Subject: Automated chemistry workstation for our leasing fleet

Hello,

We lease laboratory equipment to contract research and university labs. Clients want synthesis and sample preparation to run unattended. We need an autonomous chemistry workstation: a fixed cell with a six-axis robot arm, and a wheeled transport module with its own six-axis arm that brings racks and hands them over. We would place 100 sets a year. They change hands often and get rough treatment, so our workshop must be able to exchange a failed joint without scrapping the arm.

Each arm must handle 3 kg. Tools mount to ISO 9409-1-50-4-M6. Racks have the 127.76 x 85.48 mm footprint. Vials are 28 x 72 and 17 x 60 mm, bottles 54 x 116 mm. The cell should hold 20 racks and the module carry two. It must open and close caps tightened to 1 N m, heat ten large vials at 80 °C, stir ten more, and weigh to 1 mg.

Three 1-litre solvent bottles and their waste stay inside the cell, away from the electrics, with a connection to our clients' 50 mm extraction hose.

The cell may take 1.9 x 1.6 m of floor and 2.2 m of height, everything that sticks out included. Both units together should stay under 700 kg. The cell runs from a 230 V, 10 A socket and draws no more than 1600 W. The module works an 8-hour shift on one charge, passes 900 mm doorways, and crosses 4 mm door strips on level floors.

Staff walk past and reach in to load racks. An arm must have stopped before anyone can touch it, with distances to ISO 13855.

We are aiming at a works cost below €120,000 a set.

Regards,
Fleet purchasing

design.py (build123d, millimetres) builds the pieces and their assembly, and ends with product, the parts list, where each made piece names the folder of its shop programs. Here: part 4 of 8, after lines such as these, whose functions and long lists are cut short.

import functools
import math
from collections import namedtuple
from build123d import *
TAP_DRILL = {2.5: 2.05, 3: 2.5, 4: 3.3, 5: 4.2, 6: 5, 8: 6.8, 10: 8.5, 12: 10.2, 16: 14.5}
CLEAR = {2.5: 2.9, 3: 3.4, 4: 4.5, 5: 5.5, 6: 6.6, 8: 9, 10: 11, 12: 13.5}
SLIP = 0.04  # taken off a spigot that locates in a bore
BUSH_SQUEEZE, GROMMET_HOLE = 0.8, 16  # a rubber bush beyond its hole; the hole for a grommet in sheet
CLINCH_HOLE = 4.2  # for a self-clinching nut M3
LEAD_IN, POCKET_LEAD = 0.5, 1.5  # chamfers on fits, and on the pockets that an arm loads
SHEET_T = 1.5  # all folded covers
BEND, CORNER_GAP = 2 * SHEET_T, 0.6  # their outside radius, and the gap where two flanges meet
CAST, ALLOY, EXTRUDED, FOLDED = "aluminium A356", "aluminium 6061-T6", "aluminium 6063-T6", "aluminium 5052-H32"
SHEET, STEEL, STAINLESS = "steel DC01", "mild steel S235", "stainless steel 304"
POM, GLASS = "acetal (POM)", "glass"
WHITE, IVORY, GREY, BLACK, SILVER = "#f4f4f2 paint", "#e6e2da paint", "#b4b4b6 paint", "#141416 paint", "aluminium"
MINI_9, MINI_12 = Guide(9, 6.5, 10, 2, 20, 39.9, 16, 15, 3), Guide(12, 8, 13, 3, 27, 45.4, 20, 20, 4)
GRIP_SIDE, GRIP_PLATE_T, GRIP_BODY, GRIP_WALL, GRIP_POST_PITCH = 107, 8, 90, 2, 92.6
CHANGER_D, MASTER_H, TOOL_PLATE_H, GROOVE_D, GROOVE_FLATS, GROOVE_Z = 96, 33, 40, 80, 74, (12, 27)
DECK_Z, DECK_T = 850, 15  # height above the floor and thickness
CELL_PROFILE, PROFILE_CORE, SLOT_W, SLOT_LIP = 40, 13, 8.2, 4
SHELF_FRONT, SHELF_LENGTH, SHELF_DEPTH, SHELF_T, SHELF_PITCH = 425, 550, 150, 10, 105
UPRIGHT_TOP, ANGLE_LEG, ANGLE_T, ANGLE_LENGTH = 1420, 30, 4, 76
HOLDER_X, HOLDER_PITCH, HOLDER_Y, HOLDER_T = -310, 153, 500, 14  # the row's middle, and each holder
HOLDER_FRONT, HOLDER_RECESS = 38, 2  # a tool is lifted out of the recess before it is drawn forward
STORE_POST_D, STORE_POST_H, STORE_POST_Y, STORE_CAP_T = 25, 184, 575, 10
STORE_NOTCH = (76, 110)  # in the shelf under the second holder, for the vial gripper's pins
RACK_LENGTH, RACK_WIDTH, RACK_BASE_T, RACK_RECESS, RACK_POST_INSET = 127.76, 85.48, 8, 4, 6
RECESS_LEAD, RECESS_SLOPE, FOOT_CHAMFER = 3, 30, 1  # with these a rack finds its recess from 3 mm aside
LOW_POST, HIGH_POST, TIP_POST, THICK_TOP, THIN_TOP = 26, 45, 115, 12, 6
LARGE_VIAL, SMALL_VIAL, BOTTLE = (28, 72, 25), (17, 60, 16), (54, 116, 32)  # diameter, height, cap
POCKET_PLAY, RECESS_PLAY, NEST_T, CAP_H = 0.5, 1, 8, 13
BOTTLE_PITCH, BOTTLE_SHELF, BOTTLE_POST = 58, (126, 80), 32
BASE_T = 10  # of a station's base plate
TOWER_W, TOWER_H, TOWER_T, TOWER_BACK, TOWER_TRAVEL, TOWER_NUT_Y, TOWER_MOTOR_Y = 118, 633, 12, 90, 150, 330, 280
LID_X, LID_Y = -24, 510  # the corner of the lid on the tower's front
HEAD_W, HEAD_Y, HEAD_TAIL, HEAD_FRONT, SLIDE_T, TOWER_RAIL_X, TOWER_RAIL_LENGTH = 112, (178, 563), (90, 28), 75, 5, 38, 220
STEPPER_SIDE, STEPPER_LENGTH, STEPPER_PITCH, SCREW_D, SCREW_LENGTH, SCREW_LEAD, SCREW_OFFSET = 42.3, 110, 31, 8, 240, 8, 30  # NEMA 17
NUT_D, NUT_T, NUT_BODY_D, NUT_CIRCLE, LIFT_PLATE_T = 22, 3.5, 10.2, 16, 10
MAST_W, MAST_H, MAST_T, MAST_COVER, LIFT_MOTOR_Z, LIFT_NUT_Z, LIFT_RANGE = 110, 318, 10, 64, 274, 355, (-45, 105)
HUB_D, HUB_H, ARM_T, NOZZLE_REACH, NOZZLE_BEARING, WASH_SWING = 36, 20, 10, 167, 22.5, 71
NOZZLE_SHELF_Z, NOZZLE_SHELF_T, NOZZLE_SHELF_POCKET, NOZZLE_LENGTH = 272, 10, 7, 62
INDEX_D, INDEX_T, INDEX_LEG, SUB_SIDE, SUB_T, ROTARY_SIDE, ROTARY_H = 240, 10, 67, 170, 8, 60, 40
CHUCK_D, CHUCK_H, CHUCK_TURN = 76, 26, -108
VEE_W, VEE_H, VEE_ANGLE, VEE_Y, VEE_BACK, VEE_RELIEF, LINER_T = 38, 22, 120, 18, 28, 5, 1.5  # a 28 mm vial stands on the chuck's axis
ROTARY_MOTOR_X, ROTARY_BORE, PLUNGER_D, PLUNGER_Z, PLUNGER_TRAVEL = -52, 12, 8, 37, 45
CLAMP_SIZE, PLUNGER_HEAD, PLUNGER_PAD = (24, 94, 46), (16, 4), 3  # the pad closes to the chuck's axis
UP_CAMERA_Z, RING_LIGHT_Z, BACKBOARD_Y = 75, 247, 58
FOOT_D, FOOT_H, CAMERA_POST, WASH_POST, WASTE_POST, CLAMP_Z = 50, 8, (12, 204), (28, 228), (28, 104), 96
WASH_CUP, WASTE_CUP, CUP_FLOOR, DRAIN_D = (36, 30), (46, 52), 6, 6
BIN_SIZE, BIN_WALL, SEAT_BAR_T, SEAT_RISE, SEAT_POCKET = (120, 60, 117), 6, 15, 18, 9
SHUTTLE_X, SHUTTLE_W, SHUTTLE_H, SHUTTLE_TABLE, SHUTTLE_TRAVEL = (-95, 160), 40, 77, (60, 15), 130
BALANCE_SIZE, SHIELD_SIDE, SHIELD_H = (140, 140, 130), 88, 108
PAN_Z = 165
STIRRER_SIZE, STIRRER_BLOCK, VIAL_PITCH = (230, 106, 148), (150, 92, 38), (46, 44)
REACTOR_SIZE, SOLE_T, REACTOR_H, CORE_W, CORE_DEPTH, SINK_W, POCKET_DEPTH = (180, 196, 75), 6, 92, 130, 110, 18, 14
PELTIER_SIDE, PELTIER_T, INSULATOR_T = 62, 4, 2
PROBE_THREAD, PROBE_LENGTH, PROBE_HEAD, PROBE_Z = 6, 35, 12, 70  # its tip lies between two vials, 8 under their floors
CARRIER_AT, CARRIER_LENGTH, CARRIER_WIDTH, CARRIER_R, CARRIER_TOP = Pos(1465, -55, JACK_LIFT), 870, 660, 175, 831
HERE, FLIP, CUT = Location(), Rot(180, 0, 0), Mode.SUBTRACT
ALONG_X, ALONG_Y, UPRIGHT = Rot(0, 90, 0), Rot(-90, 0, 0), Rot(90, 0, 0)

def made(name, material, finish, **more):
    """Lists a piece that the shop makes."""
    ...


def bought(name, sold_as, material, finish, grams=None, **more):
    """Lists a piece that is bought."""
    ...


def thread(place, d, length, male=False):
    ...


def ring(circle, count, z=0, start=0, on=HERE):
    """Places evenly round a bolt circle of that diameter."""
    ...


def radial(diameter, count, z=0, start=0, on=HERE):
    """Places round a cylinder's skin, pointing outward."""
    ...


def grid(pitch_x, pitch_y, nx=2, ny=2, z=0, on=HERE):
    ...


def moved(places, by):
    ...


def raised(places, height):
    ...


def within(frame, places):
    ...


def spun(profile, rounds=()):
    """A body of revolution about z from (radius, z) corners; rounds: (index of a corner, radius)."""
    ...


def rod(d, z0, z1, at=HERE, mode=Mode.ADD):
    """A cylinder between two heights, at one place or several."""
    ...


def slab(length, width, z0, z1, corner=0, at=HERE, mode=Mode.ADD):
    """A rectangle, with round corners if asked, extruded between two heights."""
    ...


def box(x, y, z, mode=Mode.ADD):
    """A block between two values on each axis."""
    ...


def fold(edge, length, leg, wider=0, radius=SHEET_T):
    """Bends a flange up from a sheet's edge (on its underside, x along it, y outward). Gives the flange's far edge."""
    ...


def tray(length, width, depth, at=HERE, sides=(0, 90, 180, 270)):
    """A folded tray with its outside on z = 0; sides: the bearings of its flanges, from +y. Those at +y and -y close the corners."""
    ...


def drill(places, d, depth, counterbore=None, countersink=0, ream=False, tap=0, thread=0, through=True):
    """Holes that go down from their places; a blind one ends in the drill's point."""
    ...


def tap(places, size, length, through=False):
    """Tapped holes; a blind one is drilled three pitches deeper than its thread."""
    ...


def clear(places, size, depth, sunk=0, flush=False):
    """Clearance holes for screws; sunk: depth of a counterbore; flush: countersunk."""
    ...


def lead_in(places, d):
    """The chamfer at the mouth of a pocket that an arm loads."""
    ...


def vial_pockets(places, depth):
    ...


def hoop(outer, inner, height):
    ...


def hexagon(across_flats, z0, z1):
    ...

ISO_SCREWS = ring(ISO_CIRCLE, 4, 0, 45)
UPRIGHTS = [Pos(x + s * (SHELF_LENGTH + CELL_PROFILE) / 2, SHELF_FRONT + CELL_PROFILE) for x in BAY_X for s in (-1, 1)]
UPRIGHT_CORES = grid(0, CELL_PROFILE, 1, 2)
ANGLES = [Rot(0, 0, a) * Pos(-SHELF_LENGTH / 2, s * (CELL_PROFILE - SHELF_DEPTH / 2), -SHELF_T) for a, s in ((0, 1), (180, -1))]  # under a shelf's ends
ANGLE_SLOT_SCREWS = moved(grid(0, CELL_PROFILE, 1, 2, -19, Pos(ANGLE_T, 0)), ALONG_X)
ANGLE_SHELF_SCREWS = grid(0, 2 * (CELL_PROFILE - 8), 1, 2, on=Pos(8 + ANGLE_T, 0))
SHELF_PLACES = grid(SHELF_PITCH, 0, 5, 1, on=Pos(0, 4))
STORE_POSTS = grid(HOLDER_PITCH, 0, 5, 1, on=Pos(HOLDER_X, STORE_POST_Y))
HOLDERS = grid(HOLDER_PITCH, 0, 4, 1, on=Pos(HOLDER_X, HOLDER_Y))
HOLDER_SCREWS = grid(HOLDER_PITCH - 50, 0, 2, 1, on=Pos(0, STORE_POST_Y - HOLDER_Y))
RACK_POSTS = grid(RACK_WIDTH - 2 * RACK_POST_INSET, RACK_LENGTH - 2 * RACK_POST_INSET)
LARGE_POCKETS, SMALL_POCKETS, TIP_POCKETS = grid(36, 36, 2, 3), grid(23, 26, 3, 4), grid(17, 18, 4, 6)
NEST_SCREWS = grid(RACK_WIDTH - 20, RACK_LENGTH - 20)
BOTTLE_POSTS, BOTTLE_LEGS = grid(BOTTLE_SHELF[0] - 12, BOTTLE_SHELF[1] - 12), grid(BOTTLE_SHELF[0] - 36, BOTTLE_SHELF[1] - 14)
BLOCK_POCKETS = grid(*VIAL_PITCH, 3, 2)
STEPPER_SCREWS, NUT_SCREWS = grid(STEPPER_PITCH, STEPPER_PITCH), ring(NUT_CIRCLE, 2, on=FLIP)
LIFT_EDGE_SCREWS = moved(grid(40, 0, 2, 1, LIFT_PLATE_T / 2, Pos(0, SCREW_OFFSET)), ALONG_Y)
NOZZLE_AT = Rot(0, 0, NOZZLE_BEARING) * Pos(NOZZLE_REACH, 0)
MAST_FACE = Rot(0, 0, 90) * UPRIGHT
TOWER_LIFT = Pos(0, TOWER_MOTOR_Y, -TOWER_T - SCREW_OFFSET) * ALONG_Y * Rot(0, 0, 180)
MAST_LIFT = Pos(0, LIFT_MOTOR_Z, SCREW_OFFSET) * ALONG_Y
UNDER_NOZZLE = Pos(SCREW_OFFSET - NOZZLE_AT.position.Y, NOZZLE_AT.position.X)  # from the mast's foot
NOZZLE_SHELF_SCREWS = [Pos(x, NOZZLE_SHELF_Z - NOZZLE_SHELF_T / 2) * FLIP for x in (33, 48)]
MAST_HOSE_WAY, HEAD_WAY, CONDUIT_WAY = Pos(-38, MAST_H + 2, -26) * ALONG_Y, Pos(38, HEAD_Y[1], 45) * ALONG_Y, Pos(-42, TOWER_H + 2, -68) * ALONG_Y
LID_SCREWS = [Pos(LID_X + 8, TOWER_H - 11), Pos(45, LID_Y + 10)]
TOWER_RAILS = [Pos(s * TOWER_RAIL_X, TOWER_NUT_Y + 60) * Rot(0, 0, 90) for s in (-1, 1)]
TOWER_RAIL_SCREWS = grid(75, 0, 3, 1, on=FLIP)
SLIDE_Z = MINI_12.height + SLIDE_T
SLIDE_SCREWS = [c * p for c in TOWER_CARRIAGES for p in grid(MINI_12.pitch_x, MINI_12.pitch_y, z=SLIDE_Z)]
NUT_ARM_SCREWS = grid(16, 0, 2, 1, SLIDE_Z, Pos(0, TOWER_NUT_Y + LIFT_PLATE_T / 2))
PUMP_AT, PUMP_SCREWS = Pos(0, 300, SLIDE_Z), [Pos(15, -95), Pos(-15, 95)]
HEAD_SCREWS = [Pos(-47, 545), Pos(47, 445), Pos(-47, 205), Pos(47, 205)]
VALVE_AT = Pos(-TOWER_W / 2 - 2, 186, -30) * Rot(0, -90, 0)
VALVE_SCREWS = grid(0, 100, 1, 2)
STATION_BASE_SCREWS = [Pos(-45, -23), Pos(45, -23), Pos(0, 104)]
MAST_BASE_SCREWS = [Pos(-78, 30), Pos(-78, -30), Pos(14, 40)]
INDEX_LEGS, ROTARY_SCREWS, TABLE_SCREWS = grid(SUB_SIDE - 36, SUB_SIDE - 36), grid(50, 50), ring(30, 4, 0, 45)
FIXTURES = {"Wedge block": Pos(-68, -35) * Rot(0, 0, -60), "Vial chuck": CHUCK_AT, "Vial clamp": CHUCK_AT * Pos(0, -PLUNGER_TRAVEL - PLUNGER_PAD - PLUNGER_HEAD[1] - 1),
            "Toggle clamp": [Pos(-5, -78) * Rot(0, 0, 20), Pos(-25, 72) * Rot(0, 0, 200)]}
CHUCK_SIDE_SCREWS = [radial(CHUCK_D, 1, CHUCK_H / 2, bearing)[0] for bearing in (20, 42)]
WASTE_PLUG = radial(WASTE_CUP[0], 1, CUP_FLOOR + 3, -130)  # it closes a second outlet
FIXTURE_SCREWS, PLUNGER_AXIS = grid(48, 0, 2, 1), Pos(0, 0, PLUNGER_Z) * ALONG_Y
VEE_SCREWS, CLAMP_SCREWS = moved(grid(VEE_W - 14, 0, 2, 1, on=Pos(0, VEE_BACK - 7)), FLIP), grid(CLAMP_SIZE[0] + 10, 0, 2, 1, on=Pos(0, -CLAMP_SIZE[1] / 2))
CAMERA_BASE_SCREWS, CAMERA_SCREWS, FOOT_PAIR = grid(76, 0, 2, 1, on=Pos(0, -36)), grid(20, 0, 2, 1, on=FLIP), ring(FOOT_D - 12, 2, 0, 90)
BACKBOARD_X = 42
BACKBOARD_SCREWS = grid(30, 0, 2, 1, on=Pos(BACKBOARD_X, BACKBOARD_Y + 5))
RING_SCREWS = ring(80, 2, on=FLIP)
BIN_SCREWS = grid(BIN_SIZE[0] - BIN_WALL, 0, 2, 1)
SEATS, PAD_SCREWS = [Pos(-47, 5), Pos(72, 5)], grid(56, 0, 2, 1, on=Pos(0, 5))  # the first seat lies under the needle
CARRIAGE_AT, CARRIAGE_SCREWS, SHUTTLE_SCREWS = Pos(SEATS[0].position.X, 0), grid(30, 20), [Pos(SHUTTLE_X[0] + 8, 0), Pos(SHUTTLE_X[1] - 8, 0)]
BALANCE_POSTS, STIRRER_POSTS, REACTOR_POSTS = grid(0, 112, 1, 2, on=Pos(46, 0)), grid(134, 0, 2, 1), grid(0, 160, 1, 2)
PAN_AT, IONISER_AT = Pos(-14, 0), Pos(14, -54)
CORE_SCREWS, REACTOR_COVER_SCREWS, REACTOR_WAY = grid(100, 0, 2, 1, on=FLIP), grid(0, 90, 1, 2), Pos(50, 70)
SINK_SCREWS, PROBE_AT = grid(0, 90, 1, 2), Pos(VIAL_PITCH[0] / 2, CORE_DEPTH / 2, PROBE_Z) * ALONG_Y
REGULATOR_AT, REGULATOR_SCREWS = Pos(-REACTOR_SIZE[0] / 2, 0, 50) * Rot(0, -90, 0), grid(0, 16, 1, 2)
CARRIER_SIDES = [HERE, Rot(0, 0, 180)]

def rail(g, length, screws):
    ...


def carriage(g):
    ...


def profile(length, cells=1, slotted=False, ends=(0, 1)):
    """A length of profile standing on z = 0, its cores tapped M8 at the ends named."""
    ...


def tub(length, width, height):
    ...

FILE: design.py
# ---- Shelving and tool store

@made("Upright", EXTRUDED, SILVER)
def make_upright():
    with BuildPart() as bar:
        profile(UPRIGHT_TOP - DECK_Z, 2, slotted=True)
    return bar.part


@bought("Upright cap", "end cap for profile 40 x 80", "PA6", "white plastic", 11)
def make_upright_cap():
    with BuildPart() as cap:
        slab(CELL_PROFILE, 2 * CELL_PROFILE, 0, 3, 2)
        slab(5.06, 5.06, -8, 0, at=grid(CELL_PROFILE - 10, 2 * CELL_PROFILE - 10))
    return cap.part


@made("Shelf angle", ALLOY, SILVER)
def make_shelf_angle():
    with BuildPart() as angle:
        box((0, ANGLE_LEG), (-ANGLE_LENGTH / 2, ANGLE_LENGTH / 2), (-ANGLE_T, 0))
        box((0, ANGLE_T), (-ANGLE_LENGTH / 2, ANGLE_LENGTH / 2), (-ANGLE_LEG, 0))
        clear(ANGLE_SLOT_SCREWS, 5, ANGLE_T)
        tap(ANGLE_SHELF_SCREWS, 4, ANGLE_T, through=True)
    return angle.part


@made("Shelf", ALLOY, SILVER)
def make_shelf():
    with BuildPart() as shelf:
        slab(SHELF_LENGTH - 1, SHELF_DEPTH, -SHELF_T, 0)
        rack_recess(SHELF_PLACES)
        clear(raised([a * p for a in ANGLES for p in ANGLE_SHELF_SCREWS], SHELF_T), 4, SHELF_T, flush=True)
    return shelf.part


@made("Tool shelf", ALLOY, SILVER)
def make_tool_shelf():
    with BuildPart() as shelf:
        box((UPRIGHTS[0].position.X - CELL_PROFILE / 2, 15), (SHELF_FRONT, STORE_POST_Y + 20), (0, SHELF_T))
        slab(STORE_NOTCH[0], 2 * STORE_NOTCH[1], 0, SHELF_T, 12, Pos(HOLDERS[1].position.X, SHELF_FRONT), CUT)
        clear([u * p for u in UPRIGHTS[:3] for p in raised(UPRIGHT_CORES, SHELF_T)], 8, SHELF_T, flush=True)
        clear(raised(STORE_POSTS, SHELF_T), 8, SHELF_T)
    return shelf.part


def round_post(d, height, low, high=0):
    """A post with a thread in its foot and, if asked, in its head."""
    with BuildPart() as post:
        rod(d, 0, height)
        tap([FLIP], low, 2.5 * low)
        if high:
            tap([Pos(0, 0, height)], high, 2.5 * high)
    return post.part


@made("Store post", ALLOY, "polished aluminium")
def make_store_post():
    return round_post(STORE_POST_D, STORE_POST_H, 8, 6)


@made("Store cap", ALLOY, SILVER)
def make_store_cap():
    with BuildPart() as cap:
        slab(76, 40, 0, STORE_CAP_T, 3)
        clear([Pos(0, 0, STORE_CAP_T)], 6, STORE_CAP_T, flush=True)
        tap(grid(50, 0, 2, 1, STORE_CAP_T), 5, STORE_CAP_T, through=True)
    return cap.part


@made("Tool holder", POM, "#f0ead8 plastic")
def make_tool_holder():
    back, side = STORE_POST_Y - HOLDER_Y + 15, GROOVE_FLATS / 2 + 0.15
    with BuildPart() as holder:
        slab(124, back + HOLDER_FRONT, 0, HOLDER_T, 6, Pos(0, (back - HOLDER_FRONT) / 2))
        with BuildSketch() as fork:  # a flared fork, whose sides lie against two of the tool's flats
            Circle(GROOVE_D / 2 + 0.3)
            Rectangle(2 * side, 2 * GROOVE_D, mode=Mode.INTERSECT)
            Polygon((side, 0), (-side, 0), (-side, 8 - HOLDER_FRONT), (-side - 3, -HOLDER_FRONT), (side + 3, -HOLDER_FRONT), (side, 8 - HOLDER_FRONT), align=None)
            fillet([v for v in fork.vertices() if v.Y > 1], 8)
        extrude(amount=HOLDER_T, mode=CUT)
        rod(CHANGER_D + 0.6, HOLDER_T - HOLDER_RECESS, HOLDER_T, mode=CUT)
        clear(raised(HOLDER_SCREWS, HOLDER_T), 5, HOLDER_T)
    return holder.part


@bought("Pipette", "electric pipette module 5 ml, 48 V 10 W, CAN", "aluminium", "#5a1a9a paint", 520)
def make_pipette():
    with BuildPart() as pipette:
        rod(70, 0, GRIP_PLATE_T)
        rod(24, 0, 30)
        slab(72, 72, 30, 100, 10)
        add(spun([(0, 100), (6, 100), (6, 130), (3, 160), (0, 160)]))
        rod(11, GRIP_PLATE_T, 100, ISO_SCREWS, CUT)
        clear(raised(ISO_SCREWS, GRIP_PLATE_T), 6, GRIP_PLATE_T)
    return pipette.part


# ---- Labware

def rack_recess(places):
    with BuildSketch(Plane.XY.offset(-RECESS_LEAD), mode=Mode.PRIVATE) as outline:
        RectangleRounded(RACK_WIDTH + RECESS_PLAY, RACK_LENGTH + RECESS_PLAY, 5.2)
    well, funnel = (extrude(outline.sketch, amount, taper=taper, mode=Mode.PRIVATE) for amount, taper in ((RECESS_LEAD - RACK_RECESS, 0), (RECESS_LEAD, -RECESS_SLOPE)))
    with Locations(*places):
        add([well, funnel], mode=CUT)


@made("Rack base", ALLOY, SILVER)
def make_rack_base():
    with BuildPart() as base:
        slab(RACK_WIDTH, RACK_LENGTH, 0, RACK_BASE_T, 5)
        slab(20, RACK_LENGTH, 0, 4.5, at=grid(36, 0, 2, 1), mode=CUT)  # reliefs between its feet
        chamfer(base.edges().group_by(Axis.Z)[0], FOOT_CHAMFER)
        tap(raised(RACK_POSTS, RACK_BASE_T), 3, RACK_BASE_T, through=True)
    return base.part


def rack_top(pockets, d, thickness, loaded=True):
    with BuildPart() as top:
        slab(RACK_WIDTH, RACK_LENGTH, 0, thickness, 5)
        drill(raised(pockets, thickness), d + POCKET_PLAY, thickness)
        if loaded:
            lead_in(raised(pockets, thickness), d + POCKET_PLAY)
        clear(raised(RACK_POSTS, thickness), 3, thickness, flush=True)
    return top.part


@made("Large rack top", ALLOY, SILVER)
def make_large_rack_top():
    return rack_top(LARGE_POCKETS, LARGE_VIAL[0] + 0.3, THIN_TOP)  # cut by laser, so with more play


@made("Small rack top", POM, "white plastic")
def make_small_rack_top():
    return rack_top(SMALL_POCKETS, SMALL_VIAL[0], THICK_TOP)


@made("Tip rack top", POM, "white plastic")
def make_tip_rack_top():
    return rack_top(TIP_POCKETS, 12.5, THICK_TOP, loaded=False)  # tips come on their card


@made("Rack nest", ALLOY, SILVER)
def make_rack_nest():
    with BuildPart() as nest:
        slab(RACK_WIDTH + 10, RACK_LENGTH + 10, 0, NEST_T, 4)
        rack_recess([Pos(0, 0, NEST_T)])
        clear(raised(NEST_SCREWS, NEST_T - RACK_RECESS), 4, NEST_T - RACK_RECESS, flush=True)
    return nest.part


def vial(size):
    r, height, neck = size[0] / 2, size[1], size[2] / 2 - 1.5
    shoulder = height - CAP_H - (r - neck) * (2 if size is BOTTLE else 1) - 2
    return spun([(0, 0), (r, 0), (r, shoulder), (neck, height - CAP_H + 1), (neck, height), (neck - 1.5, height), (neck - 1.5, height - CAP_H), (r - 1.2, shoulder - 0.5), (r - 1.2, 1.5), (0, 1.5)],
                [(1, 1.5), *([(2, 16), (7, 14.8)] if size is BOTTLE else [])])


def vial_cap(size, height=CAP_H):
    r = size[2] / 2
    return spun([(r - 1.5, 2 - height), (r, 2 - height), (r, 5), (0, 5), (0, 0), (r - 1.5, 0)], [(2, 1)])


SAMPLES = {"Blue": "#38b0dc plastic", "Purple": "#5a2878 plastic", "Magenta": "#b860b0 plastic", "Yellow": "#ccc860 plastic", "Clear": "#c8d0e4 glass"}
VIALS = {"large": (LARGE_VIAL, "screw vial 30 ml, 28 x 72", 19), "small": (SMALL_VIAL, "screw vial 8 ml, 17 x 60", 8)}


@functools.cache
def make_large_vial():
    return vial(LARGE_VIAL)


@functools.cache
def make_small_vial():
    return vial(SMALL_VIAL)


@bought("Large cap", VIALS["large"][1], "PP", "black plastic", 3, prop=True)
def make_large_cap():
    return vial_cap(LARGE_VIAL, CAP_H - 2)


@bought("Small cap", VIALS["small"][1], "PP", "black plastic", 1.3, prop=True)
def make_small_cap():
    return vial_cap(SMALL_VIAL, CAP_H - 2)


@bought("Amber bottle", "amber bottle 125 ml with cap", GLASS, "#3c1408 plastic", 55, prop=True)
def make_amber_bottle():
    return vial(BOTTLE)


@bought("Bottle cap", "amber bottle 125 ml with cap", "PP", "black plastic", 5, prop=True)
def make_bottle_cap():
    return vial_cap(BOTTLE)


def refill(pockets, d, below, above, d_above):
    """Consumables as they are sold: a card that carries one in each pocket."""
    with BuildPart() as card:
        slab(RACK_WIDTH - 2 * RACK_POST_INSET - 8, RACK_LENGTH - 2 * RACK_POST_INSET - 8, 0, 1, 3)
        with Locations(*pockets):
            Cone(d / 4, d / 2, below, align=(Align.CENTER, Align.CENTER, Align.MAX))
        rod(d_above, 1, above, pockets)
    return card.part


@bought("Tip refill", "pipette tips 5 ml, card of 24", "PP", "#eceaf4 plastic", 70, prop=True)
def make_tip_refill():
    return refill(TIP_POCKETS, 12.4, 112, 3, 13)


@bought("Needle refill", "sampling needles, card of 12", "PP and stainless steel", "#585c64 plastic", 25, prop=True)
def make_needle_refill():
    return refill(SMALL_POCKETS, 8, 50, 42, 4)


@bought("Filter refill", "syringe filters 13 mm, card of 12", "PP", "#b8e0c8 plastic", 25, prop=True)
def make_filter_refill():
    return refill(SMALL_POCKETS, 16.5, 10, 6, 15)


@made("Bottle shelf", ALLOY, SILVER)
def make_bottle_shelf():
    with BuildPart() as shelf:
        slab(*BOTTLE_SHELF, 0, NEST_T, 4)
        tap(raised(BOTTLE_POSTS, NEST_T), 4, NEST_T, through=True)
        clear(raised(BOTTLE_LEGS, NEST_T), 4, NEST_T, flush=True)
    return shelf.part


@made("Bottle guard", POM, "white plastic")
def make_bottle_guard():
    with BuildPart() as guard:
        slab(*BOTTLE_SHELF, 0, THICK_TOP, 4)
        rod(BOTTLE[0] + POCKET_PLAY, 0, THICK_TOP, grid(BOTTLE_PITCH, 0, 2, 1), CUT)
        clear(raised(BOTTLE_POSTS, THICK_TOP), 4, THICK_TOP, flush=True)
    return guard.part


# ---- The tower's lift, and the plate that the nozzle's drive shares with it

LIFT = f"lead screw stepper motor 17 x 60 with encoder and holding brake, 24 V 2 A, Tr8 x {SCREW_LEAD}, {SCREW_LENGTH} long"
TOWER_GUIDE = f"profile rail and carriage miniature 12, long, {TOWER_RAIL_LENGTH} long, tapped from below, 3.72 kN"


def stepper_case():
    with BuildSketch(mode=Mode.PRIVATE) as section:
        Rectangle(STEPPER_SIDE, STEPPER_SIDE)
        chamfer(section.vertices(), 3.5)
    extrude(section.sketch, -STEPPER_LENGTH)
    rod(NUT_D, 0, 2)
    tap(STEPPER_SCREWS, 3, 5)


@bought("Lift motor", LIFT, "steel and aluminium", BLACK, 720)
def make_lift_motor():
    with BuildPart() as motor:
        stepper_case()
        rod(SCREW_D + 0.1, -12, 2, mode=CUT)
    return motor.part


@bought("Lift screw", LIFT, "steel C45", "blackened steel", 85)
def make_lift_screw():
    with BuildPart() as screw:
        rod(SCREW_D, -11.9, SCREW_LENGTH)
    return screw.part


@bought("Lift nut", LIFT, "brass", "brass", 12)
def make_lift_nut():
    with BuildPart() as nut:
        rod(NUT_D, -NUT_T, 0)
        rod(NUT_BODY_D, 0, 10)
        rod(SCREW_D + 0.1, -NUT_T, 10, mode=CUT)
        clear(raised(NUT_SCREWS, NUT_T), 3, NUT_T)
    return nut.part


@made("Lift plate", ALLOY, SILVER)
def make_lift_plate():
    with BuildPart() as plate:
        box((-42, 42), (-25, SCREW_OFFSET), (0, LIFT_PLATE_T))
        drill([Pos(0, 0, LIFT_PLATE_T)], NUT_D + 0.2, LIFT_PLATE_T)
        clear(raised(STEPPER_SCREWS, LIFT_PLATE_T), 3, LIFT_PLATE_T, flush=True)
        tap(LIFT_EDGE_SCREWS, 4, 9.5)
    return plate.part


# ---- Dosing tower

def foot_screws(width, thickness):
    """Up into the lower edge of a standing plate, in its own frame."""
    return [Pos(x, BASE_T, -thickness / 2) * UPRIGHT for x in (-width / 3, width / 3)]


def cover_screws(height):
    return [Pos(-40, 60) * FLIP, Pos(30, height - 35) * FLIP]


@made("Tower base", ALLOY, SILVER)
def make_tower_base():
    with BuildPart() as base:
        slab(TOWER_W, 150, 0, BASE_T, 4, Pos(0, 43))
        clear(raised(STATION_BASE_SCREWS, BASE_T), 5, BASE_T)
        clear(raised(within(UPRIGHT, foot_screws(TOWER_W, TOWER_T)), BASE_T), 6, BASE_T, flush=True)
    return base.part


@made("Tower column", ALLOY, "#c4c0ba paint")
def make_tower_column():
    with BuildPart() as column:
        box((-TOWER_W / 2, TOWER_W / 2), (BASE_T, TOWER_H), (-TOWER_T, 0))
        box((-15.5, 15.5), (TOWER_NUT_Y - 0.1, TOWER_NUT_Y + LIFT_PLATE_T + TOWER_TRAVEL + 0.1), (-TOWER_T, 0), CUT)  # its ends stop the slide
        slab(24, 70, -TOWER_T, 0, 6, Pos(0, LID_Y + 45), CUT)  # the screw is greased through here
        tap(LID_SCREWS, 4, TOWER_T, through=True)
        tap(foot_screws(TOWER_W, TOWER_T), 6, 14)
        clear([r * p * FLIP for r in TOWER_RAILS for p in TOWER_RAIL_SCREWS], 4, TOWER_T)
        clear(raised(within(TOWER_LIFT, LIFT_EDGE_SCREWS), TOWER_T), 4, TOWER_T, flush=True)
        tap(raised(cover_screws(TOWER_H), TOWER_T), 4, TOWER_T, through=True)
    return column.part


@made("Tower lid", FOLDED, "#c4c0ba paint")
def make_tower_lid():
    with BuildPart() as lid:
        box((LID_X, TOWER_W / 2), (LID_Y, TOWER_H), (0, SHEET_T))
        clear(raised(LID_SCREWS, SHEET_T), 4, SHEET_T)
    return lid.part


@bought("Conduit fitting", "snap-in fitting for 10 mm corrugated conduit, 16 mm hole", "PA6", "black plastic", 12)
def make_conduit_fitting():
    r, low = GROMMET_HOLE / 2, -SHEET_T
    return spun([(5.5, low - 4), (r - 0.5, low - 4), (r + 0.5, low), (r, low), (r, 0), (11, 0), (11, 8), (8, 8), (8, 24), (12, 26), (12, 52), (5.5, 52)])


def cable_way(depth):
    """The hole at the foot of a back cover."""
    return Pos(-15, BASE_T + 22, -depth - SHEET_T) * FLIP


def back_cover(width, height, depth):
    """Closes the back of a standing plate: a wall, two sides and a top."""
    low = BASE_T + SHEET_T - BEND
    tray(width + 4, height + 2 - low, depth, Pos(0, (height + 2 + low) / 2, -depth), (0, 90, 270))
    clear(raised(cover_screws(height), depth), 4, SHEET_T)
    drill([cable_way(depth - SHEET_T)], GROMMET_HOLE, SHEET_T)


@made("Tower back", FOLDED, "#c4c0ba paint")
def make_tower_back():
    with BuildPart() as cover:
        back_cover(TOWER_W, TOWER_H, TOWER_BACK + SHEET_T)
        drill([CONDUIT_WAY], GROMMET_HOLE, SHEET_T)
        drill(within(VALVE_AT, VALVE_SCREWS), CLINCH_HOLE, SHEET_T, ream=True)
    return cover.part


@bought("Tower rail", TOWER_GUIDE, "bearing steel", "ground steel", 143)
def make_tower_rail():
    return rail(MINI_12, TOWER_RAIL_LENGTH, TOWER_RAIL_SCREWS)


@bought("Tower carriage", TOWER_GUIDE, "bearing steel", "ground steel", 54)
def make_tower_carriage():
    return carriage(MINI_12)


@made("Nut arm", ALLOY, SILVER)
def make_nut_arm():
    reach = SCREW_OFFSET + TOWER_T + MINI_12.height
    with BuildPart() as arm:
        box((-15, 15), (-15, reach), (0, LIFT_PLATE_T))
        drill([Pos(0, 0, LIFT_PLATE_T)], NUT_BODY_D + 0.1, LIFT_PLATE_T)
        tap(NUT_SCREWS, 3, LIFT_PLATE_T, through=True)
        tap(moved(grid(16, 0, 2, 1, LIFT_PLATE_T / 2, Pos(0, reach)), ALONG_Y), 4, 13)
    return arm.part


@made("Head slide", ALLOY, SILVER)
def make_head_slide():
    with BuildPart() as slide:
        box((-53.5, 53.5), (HEAD_Y[0] + 4, HEAD_Y[1] - 6), (MINI_12.height, SLIDE_Z))
        clear(SLIDE_SCREWS, 3, SLIDE_T, flush=True)
        clear(NUT_ARM_SCREWS, 4, SLIDE_T, flush=True)
        tap(raised(HEAD_SCREWS, SLIDE_Z) + within(PUMP_AT, PUMP_SCREWS), 4, SLIDE_T, through=True)
    return slide.part


@bought("Syringe pump", "syringe pump 5 ml with valve and needle, 24 V 15 W, CAN", "aluminium and glass", "dark grey paint", 850)
def make_syringe_pump():
    with BuildPart() as pump:
        slab(44, 210, 0, 6, 3)
        slab(44, 170, 0, 48, 3)
        rod(16, 85, 135, Pos(0, 0, 30) * UPRIGHT)
        rod(2, 135, 165, Pos(0, 0, 30) * UPRIGHT)
        clear(raised(PUMP_SCREWS, 6), 4, 6)
    return pump.part


@made("Head cover", FOLDED, "#c4c0ba paint")
def make_head_cover():
    low, high = HEAD_Y
    with BuildPart() as cover:
        tray(HEAD_W, high - low + BEND, HEAD_FRONT - MINI_12.height, Pos(0, (high + low - BEND) / 2, HEAD_FRONT + SHEET_T) * Rot(0, 180, 0), (0, 90, 270))
        box((-HEAD_TAIL[0] / 2, HEAD_TAIL[0] / 2), (low - HEAD_TAIL[1], low), (HEAD_FRONT, HEAD_FRONT + SHEET_T))
        clear(raised(HEAD_SCREWS, HEAD_FRONT + SHEET_T), 4, SHEET_T)
        drill([HEAD_WAY], GROMMET_HOLE, SHEET_T)  # for hoses and cable
    return cover.part


@bought("Valve block", "solvent valve block, 4 ways, 24 V 6 W", "PEEK and aluminium", "#d4d8dc paint", 320)
def make_valve_block():
    with BuildPart() as block:
        slab(44, 123, 0, 32, 2)
        clear(raised(VALVE_SCREWS, 32), 3, 32, sunk=26)
    return block.part


# It brings the first seat out beside the tower, where the upright gripper passes head and column by 14 mm.
SHUTTLE = f"electric slide {SHUTTLE_W}, {SHUTTLE_TRAVEL} mm stroke, ball screw and closed-loop stepper, 24 V 2 A, 60 N"


@bought("Shuttle case", SHUTTLE, "aluminium and steel", BLACK, 1300)
def make_shuttle_case():
    (length, thick), start = SHUTTLE_TABLE, CARRIAGE_AT.position.X - SHUTTLE_TABLE[0] / 2
    top, track = SHUTTLE_H - thick - 0.1, (start - 0.05, start + length + SHUTTLE_TRAVEL + 0.05)
    with BuildPart() as case:
        box(SHUTTLE_X, (-SHUTTLE_W / 2, SHUTTLE_W / 2), (0, top))
        box(track, (-6.05, 6.05), (top - 10, top), CUT)
        box(track, (-12.05, 12.05), (top - 22, top - 10), CUT)
        clear(raised(SHUTTLE_SCREWS, top), 5, top, sunk=top - 10)
    return case.part


@bought("Shuttle carriage", SHUTTLE, "bearing steel", "blackened steel", 320)
def make_shuttle_carriage():
    length, thick = SHUTTLE_TABLE
    with BuildPart() as table:
        slab(length, SHUTTLE_W, -thick, 0)
        slab(length, 12, -thick - 11, -thick)
        slab(length, 24, -thick - 22.05, -thick - 10.15)
        tap(CARRIAGE_SCREWS, 4, 8)
    return table.part


@made("Seat bar", ALLOY, BLACK)
def make_seat_bar():
    with BuildPart() as bar:
        slab(220, 36, 0, SEAT_BAR_T, 3)
        clear(within(CARRIAGE_AT, raised(CARRIAGE_SCREWS, SEAT_BAR_T)), 4, SEAT_BAR_T, flush=True)
        tap([pad * p for pad in SEATS for p in raised(PAD_SCREWS, SEAT_BAR_T)], 4, SEAT_BAR_T, through=True)
    return bar.part


@made("Vial seat", POM, "white plastic")
def make_vial_seat():
    with BuildPart() as plate:
        slab(82, 50, 0, THICK_TOP, 3)
        vial_pockets([Pos(0, 0, THICK_TOP)], SEAT_POCKET)
        clear(raised(PAD_SCREWS, THICK_TOP), 4, THICK_TOP, flush=True)
    return plate.part


@made("Tip bin", EXTRUDED, "#e4e4e2 paint")
def make_tip_bin():
    with BuildPart() as part:
        slab(*BIN_SIZE[:2], 0, BIN_SIZE[2])
        slab(BIN_SIZE[0] - 2 * BIN_WALL, BIN_SIZE[1] - 2 * BIN_WALL, 0, BIN_SIZE[2], mode=CUT)
        tap(moved(BIN_SCREWS, FLIP), 3, 11)
    return part.part

@bought("Bin liner", "waste box 106 x 46 x 110", "PP", "#e4e4e2 plastic", 65)
def make_bin_liner():
    return tub(BIN_SIZE[0] - 2 * BIN_WALL - 2, BIN_SIZE[1] - 2 * BIN_WALL - 2, 110)


# ---- Nozzle column

@made("Mast base", ALLOY, SILVER)
def make_mast_base():
    with BuildPart() as base:
        slab(112, MAST_W + 6, 0, BASE_T, 4, Pos(-33, 0))
        clear(raised(MAST_BASE_SCREWS, BASE_T), 5, BASE_T)
        clear(raised(within(MAST_FACE, foot_screws(MAST_W, MAST_T)), BASE_T), 5, BASE_T, flush=True)
    return base.part


@made("Mast", ALLOY, "#e4e2de paint")
def make_mast():
    with BuildPart() as mast:
        box((-MAST_W / 2, MAST_W / 2), (BASE_T, MAST_H), (-MAST_T, 0))
        tap(foot_screws(MAST_W, MAST_T), 5, 12)
        clear(raised(within(MAST_LIFT, LIFT_EDGE_SCREWS), MAST_T), 4, MAST_T, flush=True)
        clear(raised(NOZZLE_SHELF_SCREWS, MAST_T), 4, MAST_T, flush=True)
        tap(raised(cover_screws(MAST_H), MAST_T), 4, MAST_T, through=True)
    return mast.part


@made("Nozzle shelf", ALLOY, SILVER)
def make_nozzle_shelf():
    x, y, _ = UNDER_NOZZLE.position
    with BuildPart() as shelf:
        with BuildSketch(Plane.XY.offset(NOZZLE_SHELF_Z)) as outline:
            Polygon((0, 27), (18, 27), (18, y - 26), (x + 19, y + 22), (x - 22, y + 22), (x - 22, y - 22), (x + 19, y - 22), (0, y - 52), align=None)
            fillet([v for v in outline.vertices() if v.Y > MAST_W / 2], 8)
        extrude(amount=-NOZZLE_SHELF_T)
        vial_pockets(raised([UNDER_NOZZLE], NOZZLE_SHELF_Z), NOZZLE_SHELF_POCKET)
        tap(within(MAST_FACE, NOZZLE_SHELF_SCREWS), 4, 12)
    return shelf.part


@made("Mast cover", FOLDED, "#e4e2de paint")
def make_mast_cover():
    with BuildPart() as cover:
        back_cover(MAST_W, MAST_H, MAST_COVER + SHEET_T)
        drill([MAST_HOSE_WAY], GROMMET_HOLE, SHEET_T)
    return cover.part


def hub_profile():
    r, bore = HUB_D / 2, (NUT_BODY_D + 0.1) / 2
    return [(bore, 0), (r - LEAD_IN, 0), (r, LEAD_IN), (r, HUB_H), (bore, HUB_H)]


@made("Nozzle hub", ALLOY, SILVER)
def make_nozzle_hub():
    with BuildPart() as hub:
        add(spun(hub_profile()))
        clear(NUT_SCREWS, 3, HUB_H)
    return hub.part


@made("Nozzle arm", ALLOY, SILVER)
def make_nozzle_arm():
    with BuildPart() as arm:
        with BuildSketch():
            Circle(HUB_D / 2)
            with Locations(NOZZLE_AT):
                Circle(10)
            make_hull()
        extrude(amount=ARM_T)
        drill([Pos(0, 0, ARM_T)], 10, ARM_T)
        tap(NUT_SCREWS, 3, ARM_T, through=True)
        tap(raised([NOZZLE_AT], ARM_T), 8, ARM_T, through=True)
    return arm.part


# It lifts the nozzle
NOZZLE_DRIVE = f"lift and turn actuator 42 with ball screw spline shaft {SCREW_D}, {LIFT_RANGE[1] - LIFT_RANGE[0]} mm stroke, two closed-loop steppers and holding brake, 24 V 2 A, 120 N, 0.4 N m"


@bought("Nozzle drive", NOZZLE_DRIVE, "steel and aluminium", BLACK, 760)
def make_nozzle_drive():
    with BuildPart() as motor:
        stepper_case()
        rod(14.1, -STEPPER_LENGTH, 2, mode=CUT)
        rod(20.1, -20.05, -9.95, mode=CUT)
    return motor.part


@bought("Spline nut", NOZZLE_DRIVE, "bearing steel", "blackened steel", 110)
def make_spline_nut():
    with BuildPart() as nut:
        rod(14, -STEPPER_LENGTH, LIFT_PLATE_T)
        rod(20, -20, -10)
        rod(SCREW_D + 0.1, -STEPPER_LENGTH, LIFT_PLATE_T, mode=CUT)
        slab(2, 1.9, -STEPPER_LENGTH, LIFT_PLATE_T, at=ring(SCREW_D, 2))  # the rows of balls
    return nut.part


@bought("Spline shaft", NOZZLE_DRIVE, "bearing steel", "blackened steel", 200)
def make_spline_shaft():
    flange, low, high = LIFT_NUT_Z - LIFT_MOTOR_Z, -STEPPER_LENGTH - LIFT_RANGE[1], LIFT_PLATE_T - LIFT_RANGE[0]
    with BuildPart() as shaft:
        rod(SCREW_D, low, SCREW_LENGTH)
        slab(2.1, 2, low, high, at=ring(SCREW_D, 2), mode=CUT)
        rod(12, low - 4, low)  # this collar and the flange's hub end its travel
        rod(NUT_BODY_D, high, flange + 10)
        rod(NUT_D, flange - NUT_T, flange)
        clear(within(Pos(0, 0, flange), raised(NUT_SCREWS, NUT_T)), 3, NUT_T)
    return shaft.part


@bought("Nozzle", "dispensing nozzle M8 with hose nipple", "PEEK", "#d8dcc0 plastic", 9, threads=[thread(HERE, 8, ARM_T, male=True)])
def make_nozzle():
    return spun([(1, -NOZZLE_LENGTH), (2.5, -NOZZLE_LENGTH), (3.3, -45), (3.3, -ARM_T), (4, -ARM_T), (4, 0), (8, 0), (8, 8), (4, 8), (4, 17), (1, 17)])


# ---- Index table

ROTARY = "hollow rotary actuator 60, 18 to 1 gearbox with closed-loop stepper and multi-turn absolute encoder, 24 V 2 A, 4.5 N m"


@made("Index plate", ALLOY, SILVER)
def make_index_plate():
    with BuildPart() as plate:
        slab(SUB_SIDE, SUB_SIDE, 0, SUB_T, 25)
        slab(44, 44, 0, SUB_T, 4, Pos(ROTARY_MOTOR_X, 0), CUT)
        rod(20, 0, SUB_T, mode=CUT)
        clear(raised(INDEX_LEGS, SUB_T), 6, SUB_T, flush=True)
        clear(raised(ROTARY_SCREWS, SUB_T), 4, SUB_T)
    return plate.part


@bought("Rotary case", ROTARY, "aluminium and steel", BLACK, 900)
def make_rotary_case():
    with BuildPart() as case:
        box((ROTARY_MOTOR_X - 24, ROTARY_SIDE / 2), (-ROTARY_SIDE / 2, ROTARY_SIDE / 2), (0, ROTARY_H - 14))
        slab(STEPPER_SIDE, STEPPER_SIDE, -68, 0, 4, Pos(ROTARY_MOTOR_X, 0))
        rod(46.1, 14, ROTARY_H, mode=CUT)
        rod(ROTARY_BORE, 0, ROTARY_H, mode=CUT)
        tap(moved(ROTARY_SCREWS, FLIP), 4, 9)
    return case.part


@bought("Rotary output", ROTARY, "bearing steel", "bright steel", 260)
def make_rotary_output():
    with BuildPart() as output:
        rod(46, 14.1, ROTARY_H)
        rod(20 - SLIP, ROTARY_H, ROTARY_H + 3)
        rod(ROTARY_BORE, 0, ROTARY_H + 3, mode=CUT)
        tap(raised(TABLE_SCREWS, ROTARY_H), 4, 8)
    return output.part


@made("Index table", ALLOY, "#e8e6e2 paint")
def make_index_table():
    with BuildPart() as table:
        rod(INDEX_D, 0, INDEX_T)
        drill([Pos(0, 0, INDEX_T)], 20, INDEX_T, ream=True)
        clear(raised(TABLE_SCREWS, INDEX_T), 4, INDEX_T, flush=True)
        tap([at * p for at in (FIXTURES["Wedge block"], FIXTURES["Vial chuck"], *FIXTURES["Toggle clamp"]) for p in raised(FIXTURE_SCREWS, INDEX_T)], 4, INDEX_T, through=True)
        tap(within(FIXTURES["Vial clamp"], raised(CLAMP_SCREWS, INDEX_T)), 4, INDEX_T, through=True)
    return table.part


@made("Wedge block", POM, "white plastic")
def make_wedge_block():
    with BuildPart() as block:
        with BuildSketch() as outline:
            Polygon((-45, -28), (45, -28), (45, 6), (20, 28), (-45, 28), align=None)
            fillet(outline.vertices(), 4)
        extrude(amount=26)
        slab(60, 34, 14, 26, 5, Pos(-35, -31), CUT)
        clear(raised(FIXTURE_SCREWS, 26), 4, 26, sunk=20)
    return block.part


def chuck_profile():
    r = CHUCK_D / 2
    return [(3, 0), (r, 0), (r, CHUCK_H - 4), (r - 4, CHUCK_H), (3, CHUCK_H)]


@made("Vial chuck", ALLOY, "polished aluminium")
def make_vial_chuck():
    with BuildPart() as chuck:
        add(spun(chuck_profile()))
        clear(raised(FIXTURE_SCREWS, CHUCK_H) + VEE_SCREWS, 4, CHUCK_H, flush=True)
        tap(CHUCK_SIDE_SCREWS, 5, 8)
    return chuck.part


@made("Chuck vee", ALLOY, "polished aluminium")
def make_chuck_vee():
    half = VEE_W / 2
    tip = VEE_Y - half / math.tan(math.radians(VEE_ANGLE / 2))
    with BuildPart() as vee:
        with BuildSketch() as outline:
            Polygon((-half, tip), (0, VEE_Y), (half, tip), (half, VEE_BACK), (-half, VEE_BACK), align=None)
            fillet(outline.vertices().sort_by_distance((0, VEE_Y, 0))[0], VEE_RELIEF)
        extrude(amount=VEE_H)
        tap(VEE_SCREWS, 4, 11)
    return vee.part


@bought("Chuck liner", f"self-adhesive rubber pad 18 x 20 x {LINER_T}", "rubber FKM", "black rubber", 1)
def make_chuck_liner():
    with BuildPart() as liner:
        slab(18, 20, 0, LINER_T)
    return liner.part


# It presses anything from 15 to 56 across into the vee with 120 N. With rubber at all three lines, at a friction of 0.6, that holds
# 1.3 N m on a small vial, 2.2 on a large one and 4.2 on a bottle. Caps are closed to 1 N m at most.
VIAL_CLAMP = f"electric linear actuator for clamping, {PLUNGER_TRAVEL} mm stroke, 120 N, self-locking, with potentiometer and current limit, 24 V 10 W"


@bought("Vial clamp", VIAL_CLAMP, "aluminium", SILVER, 190)
def make_vial_clamp():  # its motor lies under its screw
    width, length, height = CLAMP_SIZE
    with BuildPart() as clamp:
        slab(width, length, 0, height, 3, Pos(0, -length / 2))
        slab(width + 20, 14, 0, 6, 3, Pos(0, -length / 2))
        rod(PLUNGER_D + 0.1, -30, 0, PLUNGER_AXIS, CUT)
        rod(12.1, -PLUNGER_TRAVEL - 33.02, -24.98, PLUNGER_AXIS, CUT)
        clear(raised(CLAMP_SCREWS, 6), 4, 6)
    return clamp.part


@bought("Clamp plunger", VIAL_CLAMP, STAINLESS, "stainless steel", 40)
def make_clamp_plunger():
    with BuildPart() as plunger:
        rod(12, -PLUNGER_TRAVEL - 33, -PLUNGER_TRAVEL - 25, PLUNGER_AXIS)
        rod(PLUNGER_D, -PLUNGER_TRAVEL - 25, 1, PLUNGER_AXIS)
        rod(PLUNGER_HEAD[0], 1, 1 + PLUNGER_HEAD[1], PLUNGER_AXIS)
    return plunger.part


@bought("Clamp pad", f"self-adhesive rubber pad {PLUNGER_HEAD[0]} x {PLUNGER_PAD}", "rubber FKM", "black rubber", 1.1)
def make_clamp_pad():
    with BuildPart() as pad:
        rod(PLUNGER_HEAD[0], 0, PLUNGER_PAD)
    return pad.part


@bought("Toggle clamp", "spring side clamp 60, 40 N", "zinc steel", "blackened steel", 110)
def make_toggle_clamp():
    with BuildPart() as clamp:
        slab(60, 26, 0, 6, 4)
        slab(30, 20, 6, 20, 3)
        rod(10, 0, 30, Pos(0, 0, 13) * ALONG_Y)
        clear(raised(FIXTURE_SCREWS, 6), 4, 6)
    return clamp.part


# ---- Cameras, posts and cups

@made("Camera base", ALLOY, BLACK)
def make_camera_base():
    with BuildPart() as base:
        slab(116, 124, 0, BASE_T, 4, Pos(12, 14))
        clear(raised(CAMERA_BASE_SCREWS, BASE_T), 5, BASE_T)
        clear(moved(BACKBOARD_SCREWS, FLIP), 5, BASE_T, flush=True)
    return base.part


def shelf_screws():
    return [Pos(BACKBOARD_X + x, BACKBOARD_Y, -BASE_T / 2) * ALONG_Y for x in (-15, 15)]


@made("Backboard", ALLOY, "#b0b0b2 paint")
def make_backboard():
    with BuildPart() as board:
        box((BACKBOARD_X - 28, BACKBOARD_X + 28), (BACKBOARD_Y, BACKBOARD_Y + BASE_T), (BASE_T, RING_LIGHT_Z - BASE_T))
        tap(moved(BACKBOARD_SCREWS, Pos(0, 0, BASE_T) * FLIP), 5, 12)
        tap(raised(BACKBOARD_SCREWS, RING_LIGHT_Z - BASE_T), 5, 12)
        clear(raised(within(Pos(0, 0, UP_CAMERA_Z), shelf_screws()), BASE_T), 4, BASE_T, flush=True)
    return board.part


@made("Camera shelf", ALLOY, BLACK)
def make_camera_shelf():
    with BuildPart() as shelf:
        box((-30, BACKBOARD_X + 24), (-30, BACKBOARD_Y), (-BASE_T, 0))
        clear(raised(CAMERA_SCREWS, BASE_T), 3, BASE_T)
        tap(shelf_screws(), 4, 12)
    return shelf.part


@made("Light shelf", ALLOY, BLACK)
def make_light_shelf():
    with BuildPart() as shelf:
        with BuildSketch():
            Circle(48)
            with Locations((BACKBOARD_X, BACKBOARD_Y + 5)):
                RectangleRounded(46, 16, 4)
            make_hull()
            Circle(29, mode=CUT)
        extrude(amount=-BASE_T)
        clear(raised(RING_SCREWS, BASE_T), 3, BASE_T)
        clear(BACKBOARD_SCREWS, 5, BASE_T, flush=True)
    return shelf.part


@bought("Bottom camera", "camera 12 MP with telecentric lens, PoE Ethernet 48 V 4 W", "aluminium and glass", BLACK, 620)
def make_bottom_camera():
    with BuildPart() as camera:
        slab(44, 44, 0, 52, 3)
        add(spun([(0, 52), (20, 52), (20, 62), (26.5, 68), (26.5, 165), (23, 165), (23, 158), (0, 158)]))
        tap(CAMERA_SCREWS, 3, 6)
    return camera.part


RING_LIGHT = "LED ring light 105, 24 V 6 W, with diffuser"


@bought("Ring light", RING_LIGHT, "aluminium", BLACK, 260)
def make_ring_light():
    with BuildPart() as light:
        add(spun([(29, 0), (52.5, 0), (52.5, 30), (50, 30), (29, 16)]))
        rod(5, 0, 1.5, radial(104.6, 1, 20, -75))  # the screw that locks the diffuser
        tap(RING_SCREWS, 3, 6)
    return light.part


@bought("Ring diffuser", RING_LIGHT, "acrylic", "white plastic", 20)
def make_ring_diffuser():
    return spun([(29, 16), (50, 30), (52.5, 30), (52.5, 33), (49, 33), (29, 19)])


@bought("Side camera", "camera 5 MP with lens, PoE Ethernet 48 V 3 W", "aluminium and glass", BLACK, 240)
def make_side_camera():
    with BuildPart() as camera:
        box((-16, 16), (-25, 25), (0, 32))
        rod(28, 25, 50, Pos(0, 0, 18) * ALONG_Y)
        rod(40, 50, 125, Pos(0, 0, 18) * ALONG_Y)
        tap(CAMERA_SCREWS, 3, 6)
    return camera.part


@made("Camera clamp", ALLOY, SILVER)
def make_camera_clamp():
    with BuildPart() as clamp:
        slab(72, 26, 0, 20, 3, Pos(22, 0))
        drill([Pos(0, 0, 20)], CAMERA_POST[0] + 0.05, 20, ream=True)
        tap([Pos(0, -13, 10) * UPRIGHT], 4, 7.5, through=True)
        clear(within(Pos(42, 0), CAMERA_SCREWS), 3, 20)
    return clamp.part


@made("Post foot", ALLOY, SILVER)
def make_post_foot():
    with BuildPart() as foot:
        rod(FOOT_D, 0, FOOT_H)
        clear([FLIP], 6, FOOT_H, flush=True)
        clear(raised(FOOT_PAIR, FOOT_H), 4, FOOT_H)
    return foot.part


@made("Camera post", STAINLESS, "stainless steel")
def make_camera_post():
    return round_post(*CAMERA_POST, 6)


@made("Wash post", STAINLESS, "polished stainless steel")
def make_wash_post():
    return round_post(*WASH_POST, 6, 5)


@made("Waste post", ALLOY, BLACK)
def make_waste_post():
    return round_post(*WASTE_POST, 6, 5)


def cup_profile(d, height):
    r, inner = d / 2, d / 2 - 3.75
    return [(CLEAR[5] / 2, 0), (r - 1, 0), (r, 1), (r, height - 1), (r - 1, height), (inner, height), (inner, CUP_FLOOR), (CLEAR[5] / 2, CUP_FLOOR)]


def drain(size):
    """The outlet at the back of a cup, level with its floor"""
    return Pos(0, size[0] / 2, CUP_FLOOR + DRAIN_D / 2 + 0.1) * ALONG_Y


def cup(size, plugs=()):
    with BuildPart() as part:
        add(spun(cup_profile(*size)))
        tap([drain(size)], DRAIN_D, 4.5, through=True)
        if plugs:
            tap(plugs, 3, 4.5, through=True)
    return part.part


@made("Wash cup", POM, "white plastic")
def make_wash_cup():  # the nozzle is flushed into it
    return cup(WASH_CUP)


@made("Waste cup", POM, "white plastic")
def make_waste_cup():  # the pipette is emptied into it
    return cup(WASTE_CUP, WASTE_PLUG)


@bought("Drain nipple", "hose nipple M6 for a 6 mm hose, with sealing tape", "PEEK", "black plastic", 1, threads=[thread(HERE, DRAIN_D, 4, male=True)])
def make_drain_nipple():
    with BuildPart() as nipple:
        rod(DRAIN_D, -4, 0)
        hexagon(8, 0, 4)
        rod(5, 4, 14)
        rod(3.5, -4, 14, mode=CUT)
    return nipple.part


@bought("Cup seal", "sealing washer 5 x 10 x 1", "PTFE", "white plastic", 0.1)
def make_cup_seal():
    return hoop(10, 5.1, 1)


# ---- Balance, stirrers and reactors

def hood(size, posts, screw):
    """A folded case that stands on the deck, held down on two spacers; a deep one has no back."""
    tray(*size, Pos(0, 0, size[2]) * FLIP, (0, 90, 270) if size[2] > size[1] else (0, 90, 180, 270))
    clear(raised(posts, size[2]), screw, SHEET_T)


@made("Stirrer back", FOLDED, "#e8e8e8 paint")
def make_stirrer_back():
    length, width, height = STIRRER_SIZE
    inner = width / 2 - SHEET_T - CORNER_GAP
    with BuildPart() as back:
        box((-length / 2, length / 2), (inner, inner + SHEET_T), (0, height))
    return back.part


@made("Balance case", FOLDED, "#d0d2d6 paint")
def make_balance_case():
    with BuildPart() as case:
        hood(BALANCE_SIZE, BALANCE_POSTS, 4)
        drill(raised([PAN_AT], BALANCE_SIZE[2]), 16, SHEET_T)
        drill(raised([IONISER_AT], BALANCE_SIZE[2]), 8, SHEET_T)  # for the ioniser's lead
        clear(within(PAN_AT, grid(0, SHIELD_SIDE - BIN_WALL, 1, 2, BALANCE_SIZE[2])), 3, SHEET_T)
    return case.part


WEIGH = "weigh module 220 g, 0.1 mg, 24 V 3 W, with pan"


@bought("Weigh module", WEIGH, STAINLESS, "stainless steel", 1600)
def make_weigh_module():
    with BuildPart() as module:
        slab(64, 118, 0, 6, 3)
        slab(64, 90, 0, 110, 3)
        rod(10, 110, PAN_Z - 14)
        rod(6 - SLIP, PAN_Z - 14, PAN_Z - 5)
        clear(grid(0, 104, 1, 2, 6), 4, 6)
    return module.part


@bought("Weigh pan", "weighing dish 50, bore 6", "PTFE", "white plastic", 28)
def make_weigh_pan():
    return spun([(3, -14), (12, -14), (12, -4), (25, -4), (25, 5), (23, 5), (21, 0), (0, 0), (0, -4), (3, -4)])


def collar_profile():
    """It lies in the shield's mouth, and lets the gripper's pins through."""
    spigot = SHIELD_SIDE / 2 - BIN_WALL - 0.5
    return [(32, -3), (34, -6), (spigot - 1, -6), (spigot, -5), (spigot, 0), (SHIELD_SIDE / 2 - 2, 0), (SHIELD_SIDE / 2 - 2, 9), (SHIELD_SIDE / 2 - 3, 10), (33, 10), (32, 9)]


@made("Shield collar", POM, "white plastic")
def make_shield_collar():
    return spun(collar_profile())


@made("Draught shield", EXTRUDED, "#d0d2d6 paint")
def make_draught_shield():
    with BuildPart() as shield:
        slab(SHIELD_SIDE, SHIELD_SIDE, 0, SHIELD_H)
        slab(SHIELD_SIDE - 2 * BIN_WALL, SHIELD_SIDE - 2 * BIN_WALL, 0, SHIELD_H, mode=CUT)
        tap(grid(0, SHIELD_SIDE - BIN_WALL, 1, 2, on=FLIP), 3, 8)
    return shield.part


@bought("Ioniser", "ionising block 24 V 1 W, self-adhesive", "PEEK", "#d8ccb0 plastic", 20)
def make_ioniser():
    with BuildPart() as block:
        slab(34, 16, 0, 22, 1)
    return block.part


@made("Stirrer case", FOLDED, "#e8e8e8 paint")
def make_stirrer_case():
    length, width, height = STIRRER_SIZE
    with BuildPart() as case:
        hood(STIRRER_SIZE, STIRRER_POSTS, 4)
        slab(4, 40, -SHEET_T, 0, 1.9, [Pos(-length / 2, 10, z) * Rot(0, -90, 0) for z in range(60, 110, 10)], CUT)  # vents
        slab(19.2, 13, -SHEET_T, 0, at=Pos(22 - length / 2, -width / 2, 20) * UPRIGHT, mode=CUT)
        drill([Pos(0, 0, height)], 8, SHEET_T)
    return case.part


@bought("Stirrer switch", "rocker switch 19 x 13, 24 V 6 A, snap-in", "PA6", "black plastic", 5)
def make_stirrer_switch():
    with BuildPart() as switch:
        slab(21, 15, 0, 2, 1)
        slab(14, 10, 2, 5, 1)
        slab(19.1, 12.9, -16, 0)
        slab(20.2, 5, -SHEET_T - 2, -SHEET_T - 0.05)  # barbs
    return switch.part


@bought("Stirring plate", "inductive stirring plate, 6 places, 24 V 20 W, self-adhesive", "aluminium and copper", "dark grey paint", 480)
def make_stirring_plate():
    with BuildPart() as plate:
        slab(116, 84, -22, 0, 4)
    return plate.part


@made("Stirrer block", ALLOY, SILVER)
def make_stirrer_block():
    length, width, height = STIRRER_BLOCK
    with BuildPart() as block:
        slab(length, width, 0, height, 4)
        vial_pockets(raised(BLOCK_POCKETS, height), height - 10)
        clear(raised(STIRRER_POSTS, height), 4, height, sunk=height - 10)
    return block.part


@made("Reactor case", FOLDED, "#e0e2e4 paint")
def make_reactor_case():
    with BuildPart() as case:
        hood(REACTOR_SIZE, REACTOR_POSTS, 5)
        drill(raised([REACTOR_WAY], REACTOR_SIZE[2]), GROMMET_HOLE, SHEET_T)
        clear(within(REGULATOR_AT, REGULATOR_SCREWS), 3, SHEET_T)
    return case.part


@bought("Reactor regulator", "Peltier temperature controller 24 V 6 A, with Pt100 input, CAN", "aluminium", "dark grey paint", 90)
def make_reactor_regulator():
    with BuildPart() as regulator:
        slab(36, 64, -22, 0, 2)
        tap(REGULATOR_SCREWS, 3, 8)
    return regulator.part


@made("Reactor sole", ALLOY, SILVER)
def make_reactor_sole():
    with BuildPart() as sole:
        slab(*REACTOR_SIZE[:2], 0, SOLE_T, 3)
        clear(raised(REACTOR_POSTS, SOLE_T), 5, SOLE_T, flush=True)
        clear(CORE_SCREWS, 5, SOLE_T, flush=True)
        drill(raised([REACTOR_WAY], SOLE_T), 22.5, SOLE_T)  # clears the grommet
    return sole.part


def sink_places():
    return [Rot(0, 0, a) * Pos(CORE_W / 2, 0, REACTOR_H / 2) * ALONG_X for a in (0, 180)]


@made("Reactor block", ALLOY, SILVER)
def make_reactor_block():
    with BuildPart() as block:
        slab(CORE_W, CORE_DEPTH, INSULATOR_T, REACTOR_H - INSULATOR_T)
        vial_pockets(raised(BLOCK_POCKETS, REACTOR_H - INSULATOR_T), POCKET_DEPTH - INSULATOR_T)
        tap(raised(CORE_SCREWS, -INSULATOR_T), 5, 14)
        tap(raised(REACTOR_COVER_SCREWS, REACTOR_H - INSULATOR_T), 4, 11)
        tap([side * p for side in sink_places() for p in SINK_SCREWS], 4, 10)
        drill([PROBE_AT], TAP_DRILL[PROBE_THREAD], PROBE_LENGTH + 1, tap=PROBE_THREAD, thread=12, through=False)
    return block.part


@bought("Reactor probe", f"Pt100 screw-in temperature sensor M{PROBE_THREAD} x {PROBE_LENGTH}, class A, 4 wires, to 200 C", STAINLESS, "stainless steel", 12, threads=[thread(HERE, PROBE_THREAD, 10, male=True)])
def make_reactor_probe():  # it is set in thermal paste
    with BuildPart() as probe:
        rod(TAP_DRILL[PROBE_THREAD] - 0.2, -PROBE_LENGTH, PROBE_HEAD)
        rod(PROBE_THREAD, -10, 0)
        hexagon(10, 0, 6)
    return probe.part


# Two of these bring a block to 80 C in 25 minutes; the sinks are their cold side.
@bought("Reactor heater", "Peltier heating plate 62 x 62, 24 V 60 W, with thermostat and thermal fuse, self-adhesive pads", "ceramic", "white plastic", 65)
def make_reactor_heater():
    with BuildPart() as heater:
        slab(PELTIER_SIDE, PELTIER_SIDE, 0, PELTIER_T)
    return heater.part


@bought("Insulator", "ceramic washer 5.5 x 14 x 2", "ceramic", "white plastic", 0.7)
def make_insulator():
    return hoop(14, CLEAR[5], INSULATOR_T)


def sink_section():
    """x runs up the base, y out along the fins; the middle fin is left out for the screws."""
    height = REACTOR_H - 2
    with BuildSketch(mode=Mode.PRIVATE) as section:
        Rectangle(height, 4, align=(Align.CENTER, Align.MIN))
        with Locations(*[(s * (6 + k * (height / 2 - 7) / 5), 0) for k in range(6) for s in (-1, 1)]):
            Rectangle(2, SINK_W, align=(Align.CENTER, Align.MIN))
    return section.sketch


@made("Heat sink", EXTRUDED, BLACK)
def make_heat_sink():
    with BuildPart() as sink:
        extrude(Plane.XZ * sink_section(), REACTOR_SIZE[1] / 2 - 3, both=True)
        clear(raised(SINK_SCREWS, 4), 4, 4)
    return sink.part


@made("Reactor cover", FOLDED, "#d4d2d0 paint")
def make_reactor_cover():
    with BuildPart() as cover:
        top = Pos(0, 0, REACTOR_H + SHEET_T) * FLIP
        slab(REACTOR_SIZE[0] - 6, REACTOR_SIZE[1] - 2 * BEND, 0, SHEET_T, at=top)
        for turn in (0, 180):
            fold(top * Rot(0, 0, turn) * Pos(0, REACTOR_SIZE[1] / 2 - BEND), REACTOR_SIZE[0] - 6, REACTOR_H - SHEET_T - 0.5)
        drill(raised(BLOCK_POCKETS, REACTOR_H + SHEET_T), LARGE_VIAL[0] + 5, SHEET_T)
        clear(raised(REACTOR_COVER_SCREWS, REACTOR_H + SHEET_T), 4, SHEET_T)
    return cover.part


# ---- Carrier

def carrier_outline(inset, z0, z1, mode=Mode.ADD):
    slab(CARRIER_LENGTH - 2 * inset, CARRIER_WIDTH - 2 * inset, z0, z1, CARRIER_R - inset, mode=mode)


def both_ends(places):
    return [side * p for side in CARRIER_SIDES for p in places]
